We need our own cassette for film frames: an open-fronted rack that carries 13 frames, each with a 300 mm wafer on dicing tape, between the mounter, the dicing saw and the die bonder. Operators carry it by hand in gloves, set it on a machine's elevator and open it, and a gripper pulls the frames out of the front one by one. We'd build about 600 a year and I want to make one for under $400.

What it has to fit: SEMI G74 frames, 400 mm across (±0.5), 380 over the flats, 1.5 mm thick in steel or 2.5 in plastic. The elevator wants a body 390 mm long and 386 wide, resting on its two long bottom edges. Its guides and rests only start 90 mm behind the front. Frames sit every 10 mm, the lowest 32 mm above the elevator, each within 0.3 mm of its height from 15 to 60 °C, with their centres 200 mm behind the front. The bay is 440 deep and 520 wide, opening the cassette included, and nothing may stand over 210 mm once it's set down.

Keep it under 5 kg empty; a full load of frames adds about 6 kg. People snatch it up, so the carrying parts must take 250 N in total. Tipped 30° forward, no frame should shift more than 2 mm, and even nose down none may pass the front edge. Opening should take one finger at each side, 10 N at most, and leave no loose parts. Full cassettes get stacked and mustn't slide off. Fingers shouldn't reach the top wafer from above. It gets rinsed with deionised water, blown dry and wiped with isopropanol, so no grease and no paint. We also need a place for a lot card (A7) or an ID-1 card, and a way to count levels from either side.

---

**What the brief turns into**

- Frames: 13 weigh about 60 N with wafers. With a 4.5 kg cassette, the operator lifts about 105 N. I size the carrying parts for 300 N, 150 N a side.
- Tipped 30° forward, the frames push with 60 × sin 30° = 30 N. Nose down it is 60 N.
- The top seat is 152 mm above the elevator and may move 0.3 mm.

**Two grooved walls, tied together**

1. *Bolted frame of plates.* Milled from one block, the body would start as 390 × 386 × 182 mm, or 74 kg of aluminium. At roughly $6 a kilogram that is over $400 before cutting. Two 12 mm side plates, a bridge on top and two bars below waste far less.

2. *Aluminium walls.* From 20 to 60 °C the top seat rises 152 × 23e-6 × 40 = 0.14 mm. Acetal walls would rise 0.67 mm and fail. The plates are 6061-T6, black anodised and sealed against water and wipes.

3. *Slots.* Floors 381.5 mm apart give a 380 mm frame 1.5 mm of side play. Each slot is 9.75 mm deep, so 2.25 mm of wall remains and a centred frame rests 9 mm deep on each side. Slots are 6 mm high, leaving 4 mm ribs, and the mouths flare to 8 mm.

4. *Alignment.* The bridge and bars are all 362 mm long, which sets the slot span. A 3 mm dowel in each end lines up the two plates; its plate socket is reamed 0.02 mm over.

**Stopping round frames at the back**

5. *Acetal stops with a 30° bevel.* One on each plate meets all 13 rims with the centres 200 mm behind the front. With the cassette on its back, each stop takes 60 / (2 × sin 30°) = 60 N. The 30 N rearward part goes into the rear wall of a 7.5 mm deep seat, so the screws need not carry it. Worn stops unscrew from outside.

6. *Room to grow.* From rear wall to front screws is 105 mm. At 60 °C acetal outgrows aluminium there by 105 × 87e-6 × 40 = 0.37 mm. The 3.6 mm screw holes give 0.3 mm; the stop absorbs the rest as 0.07% strain.

**Closing the front without a door**

7. *Swinging wires.* A side-hung door needs about 386 mm in front, and the bay leaves 50. A lift-off bar is a loose part. A wire hinged in each plate swings round the front edge and reaches only 8 mm ahead of the body. Parked, it lies along the outer face.

8. *Arms aimed at the frames' centre.* Locked at 49.4°, the arms take the rims' push straight into the hinge holes, so it does not turn the wire. At 30° of tilt each wire takes 15 / cos 49.4° = 23 N; nose down, 46 N.

9. *3 mm wire.* Stiffness goes with the fourth power of diameter, so 2.5 mm wire would bow (3/2.5)⁴ = 2.1 times as far. As a pinned beam nose down, the upright sees 46 × (173/4 − 120/8) = 1,300 N·mm, about 490 MPa. Hard 301 spring wire carries that.

10. *Press, swing, release.* A spring lifts the lower arm into a notch. Pressing 3.3 mm frees it. The spring has 0.3 mm wire, a 2 mm mean diameter and 14 coils, about 0.63 N/mm. Pressed 6.8 mm from free it gives 4.3 N. Latched, about 1.8 N is left after the wire's own give.

11. *Stepped front.* The first 88 mm of each plate is cut back 7.5 mm at top and bottom. The pressed lower arm still clears the elevator by 3.9 mm, and the upper arm clears a cassette stacked above.

**Lifting, then getting out of the way**

12. *Folding handles.* A fixed handle with this 58 mm reach would stand about 233 mm high, over the limit, and block stacking. Folded, the handles lie 2.5 mm below the plates' top edges. Their heels meet the bridge's floor at 86°, short of upright, so they fall flat when released.

13. *Pivots near the walls.* With a handle up at 86° the pull acts 35 mm from its plate, so the bridge sees 150 × 35 = 5,250 N·mm. At its weakest section, through the grip notches, that is about 18 MPa. The pull acts 3.1 mm inboard of the pivots and the heels bear 3.9 mm outboard, with 150 × 3.1 / 3.9 = 119 N. Each 4 mm pivot pin spans 13 mm and carries (150 + 119) / 2 = 135 N: 135 × 13 / 4 = 439 N·mm, or 70 MPa.

14. *Bridge screws.* Two M4 at each end, tightened to 2 N·m, clamp with about 5 kN. At a friction of 0.15 they hold 750 N against 150 N.

**Top covers, cards, counting and stacking**

15. *Covers.* Two 3 mm sheets of 5052 sit in closed grooves, clamped by M5 set screws. Their 10 mm holes drain water. The front cover tapers so that the wires can swing past it.

16. *Card holder.* A folded 1.5 mm pocket is welded to the front cover. A hem closing at 5° wedges cards of different thickness.

17. *Markers and pins.* Dished bright buttons mark every second level on both sides. Four 5 mm pins stand 5 mm above the top edges and enter 6 mm sockets in the next cassette.

**Making 600 a year**

No piece needs a mould or a press tool.

- Side plates: milled in four set-ups, with all slots and dowel sockets in one; inside corners are round.
- Bridge: milled from one side, so its channels run out at both ends; drilled and reamed in a jig.
- Bars: sawn from 20 × 8 flat bar, ends milled to the bridge's length.
- Covers and card holder: laser-cut; the holder is hemmed, bent and welded in before anodising.
- Handles: milled from both sides, reamed, tumbled and anodised.
- Rear stops: milled from acetal plate, heights taken from the underside.
- Retainers: four bends of one radius in one plane; passivated. Springs are coiled.
- Buttons, spacers and stacking pins: turned from bar.
- Bought: 12 M4 × 16 and 8 M3 × 6 cap screws, 4 M5 × 8 set screws, 8 M3 inserts, 6 dowels 3 × 10 and 4 pivot pins 4 × 24, all stainless.

**Putting it together**

1. Press the stacking pins and bond the buttons into the plates.
2. Set the inserts and screw each stop on, against the rear wall of its seat.
3. Drop in each spring, then fit the retainer, lower tip first.
4. Press the dowels into bridge and bars. Lay handles and spacers in the bridge and press in the pivot pins.
5. Screw bridge and bars to the far plate and slide in both covers.
6. Fit the near plate, tighten its screws, then the set screws. Gauge every slot.

**Check against the brief**

- Frame fit: met; 1.5 mm of side play, and 3.5 mm of height to spare over a 2.5 mm frame.
- Body 390 × 386 mm: met. Buttons and parked wires stand outside 386, but all within the first 90 mm.
- Seat heights within 0.3 mm: heat takes 0.14 mm; machining and flatness must share the rest. To be gauged.
- Frame centres at 200 mm: met at room temperature for a 400 mm frame. The smallest and largest sit 0.25 / sin 30° = 0.5 mm behind and ahead of that. The brief gives no tolerance, so the gripper's must be asked for, and the shift at 60 °C worked out.
- Bay: met; 470 mm wide and 398 deep while the wires swing, 187 high with handles folded.
- Empty mass under 5 kg: met, 4.5 kg.
- 250 N carrying load: met; sized at 300 N, with 18 MPa in the bridge and 70 MPa in the pivot pins against yields of about 275 and 190 MPa. The 81 mm between a handle's arms is snug for a large gloved hand; to be tested.
- Shift of 2 mm at 30°: not met in every case. Free play is 0.8 mm for a 400 mm frame and 1.7 for a 399.5 one. With bowing I estimate 2.0 mm for a 400 mm frame in dry slots and 3.0 in slippery ones; a 399.5 one moves 0.9 more. To be tested. Before release the retainers need much stiffer uprights: the smallest frame's play leaves 2 − 1.7 = 0.3 mm for bowing, against 3.0 − 0.8 = 2.2 mm now in slippery slots. The model still has the 3 mm wire uprights.
- Nose down: estimated 4.5 mm of movement, 5.4 for the smallest frame, against 10 mm to the front edge. To be tested.
- Opening force of 10 N: the spring takes 4.3 N; the drag of the tips when a finger presses far out on the arm is to be tested. No loose parts: met in normal opening, but no clip yet holds the wires in against a hard pull (see below).
- Stacking: met; pins stand 5 mm into the sockets with 0.5 mm of play each way.
- Top wafer: not met yet. Covers and bridge lie over all of it, but ISO 13857 asks for 20 mm behind a 10 mm round hole, and the wafer is only 169 − 153 = 16 mm below the covers' tops. The holes must shrink to 8 mm, which needs 5 mm; the model still has 10 mm.
- Cleaning: no grease or paint. The retainers' upper holes and the bridge's channels, which the plates close at the ends, hold water until blown out.
- Cards and counting: met. An ID-1 card must go in end on; crosswise it is too short to grip.
- $400: not costed. Plate and bar stock, laser-cut covers and the absence of moulds serve it, but only quotes for 600 a year can settle it before release.

Other weak spots: a 400.5 mm frame takes up the whole gap and leans lightly on the wires. The wires have no clip; a hard pull on an upper arm is resisted only by its tips binding in their holes. A wire pulled out would be a loose part, so this stays open until a clip that holds it in is added to the model.

design.py (build123d, millimetres) builds the pieces and their assembly, and ends with product, the parts list, where each made piece names the folder of its shop programs. Its other words: bodies: what moves as one, the first standing still; joins: how the copies of a body hold; joints: a tree, each at 0 in the pose drawn; after: joints that move first; holds_by: the pair that keeps a setting, or hand, or load; flexible: thin and springy; stops: copies that meet at the end of a range; springs: their two ends; order: each copy with the way it comes from, and how far; show: about six seconds of the product at work; comes_out: pulls right out; prop: only held or worked on; carries: the load of its use; yearly: how many are made in a year; spec: the ratings, loads, sizes and flows of such a product; turn: leaves its place by turning.

FILE: design.py
"""Cassette for 13 film frames of 300 mm wafers. The open front is at x = 0."""
from math import asin, cos, degrees, radians, sin, sqrt, tan

from build123d import *


# Film frame 300 (SEMI G74 outline), which slots, stops and retainers mate with
FRAME_D, FRAME_FLATS, FRAME_BORE, FRAME_T = 400, 380, 350, 1.5

# Body
LENGTH, WIDTH, HEIGHT = 390, 386, 182
PLATE_T = 12
STEP_X, STEP_H, STEP_R = 88, 7.5, 2
MID_X = LENGTH / 2
SPAN = WIDTH - 2 * PLATE_T
PLATE_Y = (WIDTH - PLATE_T) / 2

# Frame slots: the floors lie 1.5 wider than the frame's flats
SLOTS, SLOT_PITCH, FIRST_SEAT = 13, 10, 32
SLOT_H, SLOT_END, SIDE_PLAY = 6, 277, 1.5
FLARE, FLARE_L = 1, 5  # lead-in at each mouth
SLOT_DEPTH = (FRAME_FLATS + SIDE_PLAY - SPAN) / 2
SLOT_Z = [FIRST_SEAT + SLOT_H / 2 + i * SLOT_PITCH for i in range(SLOTS)]
MID_Z = SLOT_Z[SLOTS // 2]

# Fasteners
PITCH = {3: 0.5, 4: 0.7, 5: 0.8}
KEY = {3: 2.5, 4: 3, 5: 2.5}
HEAD_D = {3: 5.5, 4: 7}
CLEAR_D = {3: 3.6, 4: 4.5}  # M3 is coarse, so that the acetal stops can grow when warm
CBORE_D = {3: 6.5, 4: 8}
CBORE_DEPTH = {3: 3, 4: 4.5}
BODY_M, BODY_SCREW_L, BODY_THREAD, BODY_DRILL = 4, 16, 11, 14  # lengths
PRESS, SLIP = 0.02, 0.02  # a dowel's seats are reamed this much under or over
REAM_STOCK, REAM_ROOM = 0.2, 0.5  # a reamed seat is drilled this much smaller and deeper

# Stacking pins and marker buttons
PIN_X, PIN_D, PIN_L, PIN_PROUD = (158, 324), 5, 12, 5
PIN_KNURL, PIN_SEAT = 6, PIN_D - 0.01  # knurled length that grips in the plate, and the seat's bore
SOCKET_D, SOCKET_DEPTH = 6, 6.5  # for the pins of the cassette below
BUTTON_X, BUTTON_Z = 10, SLOT_Z[1::2]
BUTTON_D, BUTTON_H, BUTTON_R, DISH_D, DISH_DEPTH = 12, 2, 1, 7, 0.5
SPIGOT_D, SPIGOT_L, BOND = 7.9, 1.1, 0.1  # bonded into a blind seat, so that the slot's floor stays whole

# Bottom bars
BAR_X, BAR_Z, BAR_SCREW_PITCH = (172, 376), 19, 12
BAR_W, BAR_T = 20, 8

# Retainers: pressed down against a spring, swung round the front edge, and let rise into a catch.
# Angles are seen from above on the near plate, from its rearward direction.
WIRE_D = 3
WIRE_X, WIRE_Y, WIRE_ARM, WIRE_LOW, WIRE_TOP, PARK_ANGLE = 39, 188, 45.5, 8.7, 182, -8.5
WIRE_R = 1.5 * WIRE_D
# The tips are long and closely guided: they stiffen the upright, and bind in their holes if an arm is pulled.
LOW_TIP, TOP_TIP, TIP_CHAMFER, WIRE_HOLE, LOW_HOLE_DEPTH = 20, 14, 0.2, 3.1, 22
STROKE, SPRING_HOLE, SPRING_Z = 3.3, 2.5, 159  # the upper tip lands on the rim of the spring's hole
SPRING_D, SPRING_WIRE, SPRING_COILS, SPRING_FREE = 2.3, 0.3, 14, 12.5  # 1.8 N latched, with the wire's give; 4.3 N pressed down
SPRING_L = WIRE_TOP - TOP_TIP - SPRING_Z
TOP_HOLE_DEPTH = HEIGHT - STEP_H - (WIRE_TOP - TOP_TIP - STROKE)
# Locked, the arms point at the frames' centre: the frames' push goes into the two holes and does not turn the wire.
RIM_GAP = 0.5  # to the locked upright; the largest frame, 400.5, takes it up
LOCK_ANGLE = degrees(asin(WIRE_Y / (WIRE_ARM + WIRE_D / 2 + RIM_GAP + FRAME_D / 2)))
FRAME_X = WIRE_X + WIRE_Y / tan(radians(LOCK_ANGLE))
# Notches in the bottom edge, as start, angle, length and depth:
# the two catches, room for the bend in each, and a blunt end to the parking catch's wall
CATCH_W, CATCH_LAND, BEND_ROOM_D = 3.2, 0.7, 6.5
CATCH_DEPTH, BEND_ROOM_DEPTH = WIRE_LOW + WIRE_D / 2 - STEP_H, WIRE_LOW + WIRE_R - STEP_H
HINGE = Vector(WIRE_X, PLATE_Y - WIRE_Y)
CATCH_WALL_L = (WIDTH / 2 - WIRE_Y - CATCH_W / 2 - CATCH_LAND) / tan(radians(-PARK_ANGLE))
CATCHES = [(HINGE, PARK_ANGLE, WIRE_ARM, CATCH_DEPTH), (HINGE, LOCK_ANGLE, PLATE_T, CATCH_DEPTH),
           *[(HINGE, angle, WIRE_R - CATCH_W / 2, CATCH_DEPTH + 1) for angle in (PARK_ANGLE, LOCK_ANGLE)],
           (Vector(WIRE_X + CATCH_WALL_L + CATCH_W / 2, -PLATE_T / 2), 0, CATCH_W, CATCH_DEPTH)]

# Rear stops
STOP_M, STOP_SCREW_L, STOP_X, STOP_SCREW_PITCH = 3, 6, 332.5, (99, 100)
STOP_L, STOP_H, STOP_T, STOP_R, STOP_BEVEL = 111, 128, 17, 5, 30
WINDOW_X, WINDOW_L, WINDOW_H = 8, 70, 108
INSERT_D, INSERT_L = STOP_M + 1, 4  # threaded inserts, which the screws draw against the plate
SEAT_X, SEAT_H, SEAT_DEPTH = 272, 130, 7.5  # recess whose rear wall takes the frames' push on the stop
SEAT_END = STOP_X + STOP_L / 2
STOP_Y = SPAN / 2 + SEAT_DEPTH
# The bevel is tangent to the rim of a frame that is pushed home.
STOP_NOSE = STOP_Y - (FRAME_D / 2 - (STOP_X - STOP_L / 2 - FRAME_X) * sin(radians(STOP_BEVEL))) / cos(radians(STOP_BEVEL))
BEVEL_L = (STOP_T - STOP_NOSE) / tan(radians(STOP_BEVEL))

# Pockets that lighten the side plates, as x, z, length and height
POCKETS = [(69, 21, 40, 14), (126, BAR_Z, 64, 18), (sum(BAR_X) / 2, BAR_Z, 176, 18), (STOP_X, MID_Z, 80, 116)]
POCKET_R = 5.5

# Bridge and handles
DECK_Z = 169  # top of the covers and of the bridge's floor
BRIDGE_W, BRIDGE_H, RIB_T, BEAM_W, BEAM_PITCH, BEAM_SCREW_Z = 108, 11, 3, 18, 58, 175
FLOOR_T = 2
NOTCH_Y, NOTCH_W = 100.5, 27
PIVOT_Y, PIVOT_Z = 149, 175.5
PIVOT_D, PIVOT_L, PIVOT_PLAY = 4, 24, 0.1  # dowels in through holes, driven on inward to free a handle
SPACER_D, SPACER_BORE, SPACER_L = 6, 4.2, 2.3
HANDLE_W, HANDLE_REACH, HANDLE_T, ARM_W, GRIP_W = 99, 58, 8, 9, 13
HANDLE_R, CROOK_R, EDGE_R = 5, 3.5, 1.5
HANDLE_UP, HEEL_R = 86, HANDLE_T  # the heels meet the floor just short of upright, so a handle that is let go falls flat
HEEL_L = HEEL_R - (HEEL_R - HANDLE_T / 2 * cos(radians(HANDLE_UP)) - (PIVOT_Z - DECK_Z)) / sin(radians(HANDLE_UP))
FINGERS, FINGER_PITCH, FINGER_R, CREST_R = 4, 21, 6, 5

# Covers
COVER_T, COVER_GAP, COVER_R = 3, 0.5, 1.5
NOSE_X, NOSE_Y, NOSE_R, SHOULDER_Y = 18, 100, 12, 140
VENT_D, VENT_PITCH, ROW_PITCH = 10, 29.3, 25.4
NOSE_ROW_X, FRONT_ROW_X, REAR_ROW_X = 36.5, 79.5, 274.5
NOSE_VENTS, FRONT_VENTS, REAR_VENTS = (6,), (9, 10, 11), (11, 10, 11, 10)
GROOVE_H, GROOVE_DEPTH, GROOVE_END = 3.4, 8, 385  # closed at both ends, so the covers are trapped
GRUB_X, GRUB_Y = (97, 352), 186
GRUB_M, GRUB_L, GRUB_MOUTH = 5, 8, 6  # set screws that clamp the covers
COVER_Z = DECK_Z - COVER_T
COVER_Y = SPAN / 2 + GROOVE_DEPTH - COVER_GAP
FRONT_END, REAR_START = MID_X - BRIDGE_W / 2 - COVER_GAP, MID_X + BRIDGE_W / 2 + COVER_GAP
GROOVES = [(STEP_X, FRONT_END), (REAR_START, GROOVE_END)]

# Card holder, for a lot card A7 (105 x 74) or an ID-1 card end on; either stands out of the mouth to be gripped
HOLDER_X, HOLDER_L, HOLDER_W, HOLDER_H, HOLDER_T, HOLDER_R = 97.5, 66, 116, 6.5, 1.5, 1.5
TAB_W, REAR_TAB_Y = 6, 47
SIDE_TAB_X, TAB_PLAY = -27, 0.5  # tabs plug-welded into the cover from below
HEM_W, HEM_R, HEM_ANGLE, HEM_L = 80, 1.7, 185, 17  # the card wedges between this hem and the cover
SIDE_TAB_Y = (HOLDER_W - HOLDER_T) / 2
REAR_TAB_X = HOLDER_L / 2 + HOLDER_R + HOLDER_T / 2

# Screw places on a side plate, as x and z; the far plate has the same screws and buttons
BODY_SCREWS = [(MID_X + s * BEAM_PITCH / 2, BEAM_SCREW_Z) for s in (-1, 1)]
BODY_SCREWS += [(x + s * BAR_SCREW_PITCH / 2, BAR_Z) for x in BAR_X for s in (-1, 1)]
STOP_SCREWS = [(STOP_X + s * STOP_SCREW_PITCH[0] / 2, MID_Z + t * STOP_SCREW_PITCH[1] / 2) for s in (-1, 1) for t in (-1, 1)]

# A dowel in each end of the bridge and the bars brings the slots of the two plates into line
DOWEL_D, DOWEL_L, DOWEL_IN, DOWEL_SOCKET, BRIDGE_DOWEL_X = 3, 10, 6, 4.5, -23.5
DOWELS = [(MID_X + BRIDGE_DOWEL_X, BEAM_SCREW_Z), *[(x, BAR_Z) for x in BAR_X]]


def pin_seat(d, bore, depth):
    """A blind hole for a pin of diameter d, drilled and then reamed to the bore."""
    CounterBoreHole((d - REAM_STOCK) / 2, bore / 2, depth, depth + REAM_ROOM)


def plate_outline(corner=STEP_R):
    with BuildSketch() as outline:
        Polygon((0, STEP_H), (STEP_X, STEP_H), (STEP_X, 0), (LENGTH, 0), (LENGTH, HEIGHT), (STEP_X, HEIGHT),
                (STEP_X, HEIGHT - STEP_H), (0, HEIGHT - STEP_H), align=None)
        fillet(outline.vertices().group_by(Axis.X)[1].sort_by(Axis.Y)[1:3], corner)
    return outline.sketch


def make_near_plate():
    """Origin under the front edge, in the middle of the thickness; the slots face +y."""
    inner, outer = Plane.XZ.offset(-PLATE_T / 2), Plane.XZ.offset(PLATE_T / 2)
    with BuildPart() as plate:
        with BuildSketch(inner):
            add(plate_outline())
        extrude(amount=PLATE_T)
        # Frame slots with flared mouths, and pockets
        with BuildSketch(inner):
            with Locations([(0, z) for z in SLOT_Z]):
                SlotOverall(2 * SLOT_END, SLOT_H)
                Polygon((0, -SLOT_H / 2 - FLARE), (FLARE_L, -SLOT_H / 2), (FLARE_L, SLOT_H / 2), (0, SLOT_H / 2 + FLARE), align=None)
            for x, z, length, height in POCKETS:
                with Locations((x, z)):
                    RectangleRounded(length, height, POCKET_R)
        extrude(amount=SLOT_DEPTH, mode=Mode.SUBTRACT)
        # Seat of the rear stop
        with BuildSketch(inner):
            with Locations((SEAT_X, MID_Z)):
                RectangleRounded(SEAT_END - SEAT_X, SEAT_H, POCKET_R, align=(Align.MIN, Align.CENTER))
        extrude(amount=SEAT_DEPTH, mode=Mode.SUBTRACT)
        # Grooves for the covers
        with BuildSketch(inner):
            for start, end in GROOVES:
                with Locations(((start + end) / 2, COVER_Z + GROOVE_H / 2)):
                    SlotCenterToCenter(end - start, GROOVE_H)
        extrude(amount=GROOVE_DEPTH, mode=Mode.SUBTRACT)
        # Sockets for the dowels
        with Locations(inner), Locations(DOWELS), Locations(Rot(180, 0, 0)):
            pin_seat(DOWEL_D, DOWEL_D + SLIP, DOWEL_SOCKET)
        # Outer face: screws and buttons
        for m, places in (BODY_M, BODY_SCREWS), (STOP_M, STOP_SCREWS):
            with Locations(outer), Locations(places):
                CounterBoreHole(CLEAR_D[m] / 2, CBORE_D[m] / 2, CBORE_DEPTH[m])
        with Locations(outer), Locations([(BUTTON_X, z) for z in BUTTON_Z]):
            Hole((SPIGOT_D + BOND) / 2, SPIGOT_L + BOND)
        # Top edge: stacking pins, set screws, upper tip of the retainer
        with Locations([(x, 0, HEIGHT) for x in PIN_X]):
            pin_seat(PIN_D, PIN_SEAT, PIN_L - PIN_PROUD)
        with Locations([(x, PLATE_Y - GRUB_Y, HEIGHT) for x in GRUB_X]):
            CounterSinkHole(GRUB_M / 2, GRUB_MOUTH / 2, HEIGHT - DECK_Z, 90)
        with Locations(HINGE + (0, 0, HEIGHT - STEP_H)):
            CounterBoreHole(SPRING_HOLE / 2, WIRE_HOLE / 2, TOP_HOLE_DEPTH, HEIGHT - STEP_H - SPRING_Z)
        # Bottom edge: stacking sockets, lower tip of the retainer, its two catches
        with Locations([(x, 0, 0) for x in PIN_X]):
            Hole(SOCKET_D / 2, SOCKET_DEPTH)
        with Locations(Location(HINGE + (0, 0, STEP_H), (180, 0, 0))):
            CounterBoreHole(WIRE_HOLE / 2, BEND_ROOM_D / 2, BEND_ROOM_DEPTH, LOW_HOLE_DEPTH)
        for start, angle, length, depth in CATCHES:
            with BuildSketch():
                with Locations(start), PolarLocations(length / 2, 1, angle):
                    SlotCenterToCenter(length, CATCH_W)
            extrude(amount=STEP_H + depth, mode=Mode.SUBTRACT)
    return plate.part


def make_far_plate():
    return mirror(make_near_plate(), Plane.XZ)


def end_holes(pitch, dowel_x, z):
    """Two tapped holes and a dowel's seat in each end of a cross member."""
    with Locations(on_sides([(-pitch / 2, z), (pitch / 2, z)], SPAN / 2)):
        CounterBoreHole((BODY_M - PITCH[BODY_M]) / 2, BODY_M / 2, BODY_THREAD, BODY_DRILL)
    with Locations(on_sides([(dowel_x, z)], SPAN / 2)):
        pin_seat(DOWEL_D, DOWEL_D - PRESS, DOWEL_IN)


def make_bridge():
    """Origin in the middle of the floor's top."""
    with BuildPart() as bridge:
        with BuildSketch(Plane.XZ):
            Rectangle(BRIDGE_W, FLOOR_T, align=(Align.CENTER, Align.MAX))
            for pitch, width in (BEAM_PITCH, BEAM_W), (BRIDGE_W - RIB_T, RIB_T):
                with GridLocations(pitch, 0, 2, 1):
                    Rectangle(width, BRIDGE_H, align=(Align.CENTER, Align.MIN))
        extrude(amount=SPAN / 2, both=True)
        # Notches that the folded grips rest in
        with BuildSketch(Plane.XY.offset(PIVOT_Z - HANDLE_T / 2 - DECK_Z)):
            with GridLocations(BEAM_PITCH, 2 * NOTCH_Y, 2, 2):
                Rectangle(BEAM_W, NOTCH_W)
        extrude(amount=BRIDGE_H, mode=Mode.SUBTRACT)
        # Seats of the pivot pins, through ribs and beams
        with BuildSketch(Plane.YZ):
            with Locations([(s * PIVOT_Y, PIVOT_Z - DECK_Z) for s in (-1, 1)]):
                Circle((PIVOT_D - PRESS) / 2)
        extrude(amount=BRIDGE_W / 2, both=True, mode=Mode.SUBTRACT)
        end_holes(BEAM_PITCH, BRIDGE_DOWEL_X, BEAM_SCREW_Z - DECK_Z)
    return bridge.part


def make_bottom_bar():
    with BuildPart() as bar:
        Box(BAR_W, SPAN, BAR_T)
        end_holes(BAR_SCREW_PITCH, 0, 0)
    return bar.part


def handle_outline(heel=-HEEL_L):
    outside, inside, hollow = HANDLE_W / 2, HANDLE_W / 2 - ARM_W, HANDLE_REACH - GRIP_W
    run = FINGER_PITCH / 2 * FINGER_R / (FINGER_R + CREST_R)  # from a hollow's middle to where the crest takes over
    flank = hollow - FINGER_R + sqrt(FINGER_R**2 - run**2)
    fingers = [(i - (FINGERS - 1) / 2) * FINGER_PITCH for i in range(FINGERS)]
    with BuildSketch() as outline:
        with BuildLine():
            FilletPolyline((-outside, heel), (-outside, HANDLE_REACH), (outside, HANDLE_REACH), (outside, heel), radius=HANDLE_R)
            for s in -1, 1:
                Line((s * outside, heel), (s * inside, heel))
                FilletPolyline((s * inside, heel), (s * inside, hollow), (s * fingers[-1], hollow), radius=CROOK_R)
            for left, right in zip(fingers, fingers[1:]):
                RadiusArc((left, hollow), (left + run, flank), FINGER_R)
                RadiusArc((left + run, flank), (right - run, flank), -CREST_R)
                RadiusArc((right - run, flank), (right, hollow), FINGER_R)
        make_face()
    return outline.sketch


def make_handle():
    """Origin in the middle of the pivot axis; the grip lies toward +y."""
    with BuildPart() as handle:
        extrude(handle_outline(), HANDLE_T / 2, both=True)
        rims = handle.edges().filter_by(Plane.XY)
        fillet(rims - rims.group_by(Axis.Y)[0], EDGE_R)
        # Heels, rounded on the underside, and the pivot bores
        with BuildSketch(Plane.YZ):
            with Locations((-HEEL_L, -HANDLE_T / 2)):
                RectangleRounded(2 * HANDLE_REACH, HANDLE_REACH, HEEL_R, align=Align.MIN)
            Circle((PIVOT_D + PIVOT_PLAY) / 2, mode=Mode.SUBTRACT)
        extrude(amount=HANDLE_W, both=True, mode=Mode.INTERSECT)
    return handle.part


def make_spacer():
    with BuildPart() as spacer:
        Cylinder(SPACER_D / 2, SPACER_L, align=(Align.CENTER, Align.CENTER, Align.MIN))
        Hole(SPACER_BORE / 2)
    return spacer.part


def make_rear_stop():
    """Origin in the middle of the face that lies on the side plate."""
    with BuildPart() as stop:
        with BuildSketch():
            RectangleRounded(STOP_L, STOP_H, STOP_R)
            with Locations((WINDOW_X, 0)):
                RectangleRounded(WINDOW_L, WINDOW_H, POCKET_R, mode=Mode.SUBTRACT)
        extrude(amount=STOP_T)
        with BuildSketch(Plane.XZ):
            Polygon((-STOP_L / 2, STOP_NOSE), (BEVEL_L - STOP_L / 2, STOP_T), (-STOP_L / 2, STOP_T), align=None)
        extrude(amount=STOP_H / 2, both=True, mode=Mode.SUBTRACT)
        with GridLocations(*STOP_SCREW_PITCH, 2, 2):
            Hole(INSERT_D / 2)
    return stop.part


def vents(first_x, counts):
    """Staggered rows of holes, each centred across the cassette."""
    return [(first_x + row * ROW_PITCH, (i - (count - 1) / 2) * VENT_PITCH) for row, count in enumerate(counts) for i in range(count)]


def front_vents():
    beside_holder = [(x, y) for x, y in vents(FRONT_ROW_X, FRONT_VENTS) if abs(y) > HOLDER_W / 2 + VENT_D]
    return vents(NOSE_ROW_X, NOSE_VENTS) + beside_holder


def make_front_cover():
    """Origin in the plane of the underside, at the cassette's front."""
    half = [(NOSE_X, NOSE_Y), (STEP_X, SHOULDER_Y), (STEP_X, COVER_Y), (FRONT_END, COVER_Y)]
    slot = TAB_W + 2 * TAB_PLAY, HOLDER_T + 2 * TAB_PLAY
    with BuildPart() as cover:
        with BuildSketch() as blank:
            Polygon(*[(x, -y) for x, y in half], *reversed(half), align=None)
            fillet(blank.vertices().group_by(Axis.X)[0], NOSE_R)
            fillet(blank.vertices().filter_by(lambda v: v.X > STEP_X - COVER_R), COVER_R)
            with Locations(front_vents()):
                Circle(VENT_D / 2, mode=Mode.SUBTRACT)
            # Slots for the card holder's tabs
            with Locations((HOLDER_X + SIDE_TAB_X, 0)), GridLocations(0, 2 * SIDE_TAB_Y, 1, 2):
                Rectangle(*slot, mode=Mode.SUBTRACT)
            with Locations((HOLDER_X + REAR_TAB_X, 0)), GridLocations(0, 2 * REAR_TAB_Y, 1, 2):
                Rectangle(*slot, rotation=90, mode=Mode.SUBTRACT)
        extrude(amount=COVER_T)
    return cover.part


def make_rear_cover():
    """Origin under the middle of the edge that meets the bridge."""
    tongue, between = GROOVE_END - REAR_START, SPAN / 2 - COVER_GAP
    half = [(0, COVER_Y), (tongue, COVER_Y), (tongue, between), (LENGTH - REAR_START, between)]
    with BuildPart() as cover:
        with BuildSketch() as blank:
            Polygon(*[(x, -y) for x, y in half], *reversed(half), align=None)
            fillet(blank.vertices(), COVER_R)
            with Locations(vents(REAR_ROW_X - REAR_START, REAR_VENTS)):
                Circle(VENT_D / 2, mode=Mode.SUBTRACT)
        extrude(amount=COVER_T)
    return cover.part


def make_card_holder():
    """A sheet pocket, open to the front. Origin on the cover, under its middle."""
    top = HOLDER_H - HOLDER_T / 2
    folds = [(width, [(x, -SIDE_TAB_Y, z), (x, -SIDE_TAB_Y, top), (x, SIDE_TAB_Y, top), (x, SIDE_TAB_Y, z)])
             for width, x, z in ((HOLDER_L, 0, 0), (TAB_W, SIDE_TAB_X, -COVER_T))]
    with BuildPart() as holder:
        # Roof with its side walls and their tabs
        for width, points in folds:
            with BuildLine():
                FilletPolyline(*points, radius=HOLDER_R + HOLDER_T / 2)
            with BuildSketch(Plane(points[0])):
                Rectangle(width, HOLDER_T)
            sweep()
        # Rear tabs
        for y in -REAR_TAB_Y, REAR_TAB_Y:
            with BuildLine():
                FilletPolyline((REAR_TAB_X, y, -COVER_T), (REAR_TAB_X, y, top), (0, y, top), radius=HOLDER_R + HOLDER_T / 2)
            with BuildSketch(Plane((REAR_TAB_X, y, -COVER_T))):
                Rectangle(HOLDER_T, TAB_W)
            sweep()
        # Hem
        with BuildLine(Plane.XZ):
            curl = JernArc((HOLDER_L / 2, top), (1, 0), HEM_R + HOLDER_T / 2, -HEM_ANGLE)
            Line(curl @ 1, curl @ 1 + (curl % 1) * HEM_L)
        with BuildSketch(Plane.YZ.offset(HOLDER_L / 2)), Locations((0, top)):
            Rectangle(HEM_W, HOLDER_T)
        sweep()
    return holder.part


def make_retainer():
    """The hinge axis is z, from the cassette's base; the arms point to +x."""
    with BuildPart() as wire:
        with BuildLine(Plane.XZ):
            FilletPolyline((0, WIRE_LOW + LOW_TIP), (0, WIRE_LOW), (WIRE_ARM, WIRE_LOW), (WIRE_ARM, WIRE_TOP),
                           (0, WIRE_TOP), (0, WIRE_TOP - TOP_TIP), radius=WIRE_R)
        with BuildSketch(Plane.XY.offset(WIRE_LOW + LOW_TIP)):
            Circle(WIRE_D / 2)
        sweep()
        chamfer(wire.faces().filter_by(GeomType.PLANE).edges(), TIP_CHAMFER)
    return wire.part


def make_spring():
    with BuildPart() as spring:
        with BuildSketch():
            Circle(SPRING_D / 2)
            Circle(SPRING_D / 2 - SPRING_WIRE, mode=Mode.SUBTRACT)
        extrude(amount=SPRING_L)
    return spring.part


def make_button():
    """Origin under the head; the spigot points to -z."""
    with BuildPart() as button:
        Cylinder(BUTTON_D / 2, BUTTON_H, align=(Align.CENTER, Align.CENTER, Align.MIN))
        fillet(button.edges().sort_by(Axis.Z)[-1], BUTTON_R)
        Cylinder(SPIGOT_D / 2, SPIGOT_L, align=(Align.CENTER, Align.CENTER, Align.MAX))
        with Locations((0, 0, BUTTON_H)):
            Hole(DISH_D / 2, DISH_DEPTH)
    return button.part


def make_insert():
    with BuildPart() as insert:
        Cylinder(INSERT_D / 2, INSERT_L, align=(Align.CENTER, Align.CENTER, Align.MAX))
        Hole(STOP_M / 2)
    return insert.part


def make_cap_screw(m, length):
    with BuildPart() as screw:
        Cylinder(HEAD_D[m] / 2, m, align=(Align.CENTER, Align.CENTER, Align.MIN))
        Cylinder(m / 2, length, align=(Align.CENTER, Align.CENTER, Align.MAX))
        ends = screw.edges().group_by(Axis.Z)
        chamfer(ends[0] + ends[-1], m / 10)
        with BuildSketch(Plane.XY.offset(m)):
            RegularPolygon(KEY[m] / 2, 6, major_radius=False)
        extrude(amount=-0.55 * m, mode=Mode.SUBTRACT)
    return screw.part


def make_set_screw():
    with BuildPart() as screw:
        Cylinder(GRUB_M / 2, GRUB_L, align=(Align.CENTER, Align.CENTER, Align.MAX))
        chamfer(screw.edges().group_by(Axis.Z)[0], PITCH[GRUB_M])
        with BuildSketch():
            RegularPolygon(KEY[GRUB_M] / 2, 6, major_radius=False)
        extrude(amount=-0.6 * GRUB_M, mode=Mode.SUBTRACT)
    return screw.part


def make_pin(d, length):
    """A dowel or a stacking pin, whose knurl is drawn plain"""
    with BuildPart() as pin:
        Cylinder(d / 2, length, align=(Align.CENTER, Align.CENTER, Align.MIN))
        chamfer(pin.edges().filter_by(GeomType.CIRCLE), d / 10)
    return pin.part


def make_film_frame():
    """Without its notches, tape and wafer"""
    with BuildPart() as frame:
        with BuildSketch():
            Circle(FRAME_D / 2)
            Rectangle(FRAME_FLATS, FRAME_FLATS, mode=Mode.INTERSECT)
            Circle(FRAME_BORE / 2, mode=Mode.SUBTRACT)
        extrude(amount=FRAME_T)
    return frame.part


def on_sides(places, y):
    """Each x, z on the near and then the far side, with the piece's z pointing outward."""
    return [Location((x, s * y, z), (-90 * s, 0, 0)) for s in (-1, 1) for x, z in places]


def on_pivots(x):
    """The four pivots, x from the bridge's middle, with the piece's z pointing outward."""
    return [Location((MID_X + s * x, y, PIVOT_Z), (0, 90 * s, 0)) for y in (-PIVOT_Y, PIVOT_Y) for s in (-1, 1)]


if __name__ == "__main__":
    bar, handle, stop, retainer, spring, button = make_bottom_bar(), make_handle(), make_rear_stop(), make_retainer(), make_spring(), make_button()
    body_screw, stop_screw, set_screw = make_cap_screw(BODY_M, BODY_SCREW_L), make_cap_screw(STOP_M, STOP_SCREW_L), make_set_screw()
    stacking_pin, pivot_pin, spacer = make_pin(PIN_D, PIN_L), make_pin(PIVOT_D, PIVOT_L), make_spacer()
    dowel, insert = make_pin(DOWEL_D, DOWEL_L), make_insert()
    assembly = Compound(children=[
        Location((0, -PLATE_Y, 0)) * make_near_plate(),  # Near plate-1
        Location((0, PLATE_Y, 0)) * make_far_plate(),  # Far plate-1
        Location((MID_X, 0, DECK_Z)) * make_bridge(),  # Bridge-1
        *[Location((x, 0, BAR_Z)) * bar for x in BAR_X],  # Bottom bar
        *[place * dowel for place in on_sides(DOWELS, SPAN / 2 - DOWEL_IN)],  # Dowel
        Location((0, 0, COVER_Z)) * make_front_cover(),  # Front cover-1
        Location((REAR_START, 0, COVER_Z)) * make_rear_cover(),  # Rear cover-1
        Location((HOLDER_X, 0, DECK_Z)) * make_card_holder(),  # Card holder-1
        Location((MID_X, -PIVOT_Y, PIVOT_Z)) * handle,  # Handle-1
        Location((MID_X, PIVOT_Y, PIVOT_Z), (0, 0, 180)) * handle,  # Handle-2
        *[place * pivot_pin for place in on_pivots(BRIDGE_W / 2 - PIVOT_L)],  # Pivot pin
        *[place * spacer for place in on_pivots((BEAM_PITCH + BEAM_W) / 2)],  # Spacer
        *[Location((STOP_X, s * STOP_Y, MID_Z), (90 * s, 0, 0)) * stop for s in (-1, 1)],  # Rear stop
        *[place * insert for place in on_sides(STOP_SCREWS, STOP_Y)],  # Insert
        *[Location((WIRE_X, s * WIRE_Y, 0), (0, 0, -s * PARK_ANGLE)) * retainer for s in (-1, 1)],  # Retainer
        *[Location((WIRE_X, s * WIRE_Y, SPRING_Z)) * spring for s in (-1, 1)],  # Spring
        *[place * button for place in on_sides([(BUTTON_X, z) for z in BUTTON_Z], WIDTH / 2)],  # Button
        *[Location((x, s * PLATE_Y, HEIGHT + PIN_PROUD - PIN_L)) * stacking_pin for s in (-1, 1) for x in PIN_X],  # Stacking pin
        *[place * body_screw for place in on_sides(BODY_SCREWS, WIDTH / 2 - CBORE_DEPTH[BODY_M])],  # Body screw
        *[place * stop_screw for place in on_sides(STOP_SCREWS, WIDTH / 2 - CBORE_DEPTH[STOP_M])],  # Stop screw
        *[Location((x, s * GRUB_Y, DECK_Z + GRUB_L)) * set_screw for s in (-1, 1) for x in GRUB_X],  # Set screw
        Location((FRAME_X, 0, FIRST_SEAT)) * make_film_frame(),  # Film frame-1
    ])


def copies(name, count, side=0):
    """Names of the copies on one side: 0 is the near side, 1 the far one."""
    return [f"{name}-{side * count + i + 1}" for i in range(count)]


def dowel_steps(member):
    """Presses the dowels into a cross member: 0 is the bridge, 1 and 2 are the bars."""
    return [{"put": [copies("Dowel", len(DOWELS), i)[member]], "from": [0, s, 0], "travel": 20} for i, s, side, plate in SIDES]


SIDES = [(0, -1, "near", "Near plate-1"), (1, 1, "far", "Far plate-1")]
SWING = round(360 + PARK_ANGLE - LOCK_ANGLE, 1)  # from parked, round the front edge, to locked
# Pressed down, a retainer swings from the plate's outer face right round to its ribs.
AT_FACE, AT_RIBS = (degrees(asin((abs(y - WIRE_Y) + WIRE_D / 2) / WIRE_ARM)) for y in (WIDTH / 2, SPAN / 2))
SWING_ENDS = [round(PARK_ANGLE + AT_FACE, 1), round(360 + PARK_ANGLE - AT_RIBS, 1)]
PARKED = Vector(1, 0).rotate(Axis.Z, -PARK_ANGLE)  # the way that the far retainer's arms point
OVER_WIRES = round(2 * (WIRE_Y + WIRE_ARM * PARKED.Y) + WIRE_D, 1)
RIM_PUSH = round(15 / cos(radians(LOCK_ANGLE)))  # 13 frames at a tilt of 30 degrees: 15 N forward on each locked retainer
BLACK = "black anodised aluminium"

product = {
    "name": "Cassette for 13 film frames, 300 mm",
    "yearly": 600,
    "pieces": {
        "Near plate": {"folder": "near_plate", "material": "aluminium 6061-T6", "finish": BLACK},
        "Far plate": {"folder": "far_plate", "material": "aluminium 6061-T6", "finish": BLACK},
        "Bridge": {"folder": "bridge", "material": "aluminium 6061-T6", "finish": BLACK},
        "Bottom bar": {"folder": "bottom_bar", "material": "aluminium 6061-T6", "finish": BLACK},
        "Front cover": {"folder": "front_cover", "material": "aluminium 5052-H32", "finish": BLACK},
        "Rear cover": {"folder": "rear_cover", "material": "aluminium 5052-H32", "finish": BLACK},
        "Card holder": {"folder": "card_holder", "material": "aluminium 5052-H32", "finish": BLACK},
        "Handle": {"folder": "handle", "material": "aluminium 6061-T6", "finish": BLACK},
        "Spacer": {"folder": "spacer", "material": "stainless steel 303", "finish": "stainless steel"},
        "Rear stop": {"folder": "rear_stop", "material": "acetal (POM)", "finish": "black plastic"},
        "Retainer": {"folder": "retainer", "material": "stainless spring steel 301", "finish": "stainless steel", "flexible": True},
        "Spring": {"folder": "spring", "material": "stainless steel 304", "finish": "stainless steel"},  # spring-hard wire
        "Button": {"folder": "button", "material": "aluminium 6061-T6", "finish": "aluminium"},
        "Stacking pin": {"folder": "stacking_pin", "material": "stainless steel 303", "finish": "stainless steel"},
        "Pivot pin": {"bought": f"ISO2338 {PIVOT_D}x{PIVOT_L}", "finish": "stainless steel"},
        "Dowel": {"bought": f"ISO2338 {DOWEL_D}x{DOWEL_L}", "finish": "stainless steel"},
        "Insert": {"bought": f"INSERT M{STOP_M}x{INSERT_L}", "material": "stainless steel 303", "finish": "stainless steel"},
        "Body screw": {"bought": f"ISO4762 M{BODY_M}x{BODY_SCREW_L}", "finish": "stainless steel"},
        "Stop screw": {"bought": f"ISO4762 M{STOP_M}x{STOP_SCREW_L}", "finish": "stainless steel"},
        "Set screw": {"bought": f"ISO4026 M{GRUB_M}x{GRUB_L}", "finish": "stainless steel"},
        "Film frame": {"bought": "film frame 300", "material": "stainless steel 420", "finish": "stainless steel", "grams": 265, "prop": True},
    },
    "bodies": {
        "cassette": ["Near plate-1", "Far plate-1", "Bridge-1"],
        **{f"{side} handle": copies("Handle", 1, i) for i, s, side, plate in SIDES},
        **{f"{side} retainer": copies("Retainer", 1, i) for i, s, side, plate in SIDES},
        "film frame": ["Film frame-1"],
    },
    "joins": [
        *[[pin, "Bridge-1", "press"] for pin in copies("Pivot pin", 4)],
        *[[pin, plate, "press"] for i, s, side, plate in SIDES for pin in copies("Stacking pin", 2, i)],
        *[[pin, member, "press"] for pin, member in zip(copies("Dowel", 6), 2 * ["Bridge-1", *copies("Bottom bar", 2)])],
        *[[copy, f"Rear stop-{i + 1}", "press"] for i in (0, 1) for copy in copies("Insert", 4, i)],  # heat-set
        *[[copy, plate, "glue"] for i, s, side, plate in SIDES for copy in copies("Button", 6, i)],  # epoxy, sealed in under the head
        ["Card holder-1", "Front cover-1", "weld"],  # four TIG plug welds, dressed flush before the pair is anodised
    ],
    "joints": [
        *[{"name": f"{side} fold", "type": "hinge", "on": "cassette", "moves": f"{side} handle", "at": [MID_X, s * PIVOT_Y, PIVOT_Z],
           "axis": [-s, 0, 0], "range": [0, HANDLE_UP], "holds_by": "hand"} for i, s, side, plate in SIDES],
        *[{"name": f"{side} lock", "type": "turn-slide", "on": "cassette", "moves": f"{side} retainer", "at": [WIRE_X, s * WIRE_Y, MID_Z],
           "axis": [0, 0, -1], "range": {"slide": [0, STROKE], "turn": sorted(-s * end for end in SWING_ENDS)},
           "after": {f"{side} lock.slide": STROKE}, "holds_by": [f"Retainer-{i + 1}", plate]} for i, s, side, plate in SIDES],
        {"name": "draw", "type": "slide", "on": "cassette", "moves": "film frame", "at": [FRAME_X, 0, FIRST_SEAT], "axis": [-1, 0, 0],
         "range": [0, LENGTH], "comes_out": True},
    ],
    "stops": [
        *[{"joint": f"{side} fold", "at": at, "between": [f"Handle-{i + 1}", "Bridge-1"]} for i, s, side, plate in SIDES for at in (0, HANDLE_UP)],
        *[{"joint": f"{side} lock.slide", "at": at, "between": [f"Retainer-{i + 1}", plate]} for i, s, side, plate in SIDES for at in (0, STROKE)],
        *[{"joint": f"{side} lock.turn", "at": -s * end, "between": [f"Retainer-{i + 1}", plate]} for i, s, side, plate in SIDES for end in SWING_ENDS],
        {"joint": "draw", "at": 0, "between": ["Film frame-1", "Rear stop-1"]},
    ],
    "springs": [{"copy": f"Spring-{i + 1}", "from": ["cassette", [WIRE_X, s * WIRE_Y, SPRING_Z]],
                 "to": [f"{side} retainer", [WIRE_X, s * WIRE_Y, SPRING_Z + SPRING_L]]} for i, s, side, plate in SIDES],
    "order": [
        *[{"group": f"{side} stop", "steps": [{"put": copies("Rear stop", 1, i)}, {"put": copies("Insert", 4, i), "from": [0, s, 0], "travel": 20}]}
          for i, s, side, plate in SIDES],
        *[{"group": f"{side} side", "steps": [
            {"put": [plate]},
            {"put": copies("Stacking pin", 2, i), "from": [0, 0, 1], "travel": 20},
            {"put": copies("Button", 6, i), "from": [0, s, 0], "travel": 20},
            {"put": [f"@{side} stop"], "from": [0, -s, 0], "travel": 30},
            {"put": copies("Stop screw", 4, i), "from": [0, s, 0], "travel": 20},
            {"put": copies("Spring", 1, i), "from": [0, 0, 1], "travel": 30},
            {"put": copies("Retainer", 1, i), "turn": {"at": [WIRE_X, s * WIRE_Y, WIRE_LOW + LOW_TIP / 2], "axis": [-s, 0, 0], "angle": 3.5},
             "path": [[0, 0, -LOW_HOLE_DEPTH], [0, s * 30, 0]]}]} for i, s, side, plate in SIDES],
        {"group": "bridge", "steps": [
            {"put": ["Bridge-1"]},
            *dowel_steps(0),
            {"put": copies("Handle", 2), "from": [0, 0, 1], "travel": 30},
            {"put": copies("Spacer", 4), "from": [0, 0, 1], "travel": 30},
            {"put": copies("Pivot pin", 4)[::2], "from": [-1, 0, 0], "travel": 30},
            {"put": copies("Pivot pin", 4)[1::2], "from": [1, 0, 0], "travel": 30}]},
        *[{"group": f"bar {n}", "steps": [{"put": [f"Bottom bar-{n}"]}, *dowel_steps(n)]} for n in (1, 2)],
        {"group": "front cover", "steps": [{"put": ["Front cover-1"]}, {"put": ["Card holder-1"], "from": [0, 0, 1], "travel": 20}]},
        {"put": ["@far side"]},
        {"put": ["@bridge"], "from": [0, -1, 0], "travel": 40},
        *[{"put": [f"@bar {n}"], "from": [0, -1, 0], "travel": 40} for n in (1, 2)],
        {"put": copies("Body screw", 6, 1), "from": [0, 1, 0], "travel": 30},
        {"put": ["@front cover"], "from": [0, -1, 0], "travel": WIDTH},
        {"put": ["Rear cover-1"], "from": [0, -1, 0], "travel": WIDTH},
        {"put": ["@near side"], "from": [0, -1, 0], "travel": 40},
        {"put": copies("Body screw", 6), "from": [0, -1, 0], "travel": 30},
        {"put": copies("Set screw", 4), "from": [0, 0, 1], "travel": 30},
        {"put": ["Film frame-1"], "from": [-1, 0, 0], "travel": LENGTH},
    ],
    "show": [
        {"move": {"draw": 160}, "seconds": 0.9},
        {"move": {"draw": 0}, "seconds": 0.9},
        {"move": {"near lock.slide": STROKE, "far lock.slide": STROKE}, "seconds": 0.5},
        {"move": {"near lock.turn": SWING, "far lock.turn": -SWING}, "seconds": 2},
        {"move": {"near lock.slide": 0, "far lock.slide": 0}, "seconds": 0.5},
        {"move": {"near fold": HANDLE_UP, "far fold": HANDLE_UP}, "seconds": 1.2},
    ],
    "carries": [{"on": ["Near plate-1", "Far plate-1"], "newtons": 60}],  # 13 steel frames with wafers, which lie on the slots' flanks
    "spec": {
        "wafer": 300, "range_c": [15, 60], "grams": 4500,  # mass without frames
        "size": [LENGTH, OVER_WIRES, HEIGHT + PIN_PROUD],
        "mates": [["Near plate-1", "frame slots 300"]],
        "loads": [
            *[{"on": copy, "newtons": 150, "way": [0, 0, 1]} for copy in copies("Handle", 2)],
            *[{"on": f"Retainer-{i + 1}", "newtons": RIM_PUSH, "way": [-PARKED.X, -s * PARKED.Y, 0],
               "at": [WIRE_X + WIRE_ARM * PARKED.X, s * (WIRE_Y + WIRE_ARM * PARKED.Y), MID_Z]} for i, s, side, plate in SIDES],
        ],
    },
}
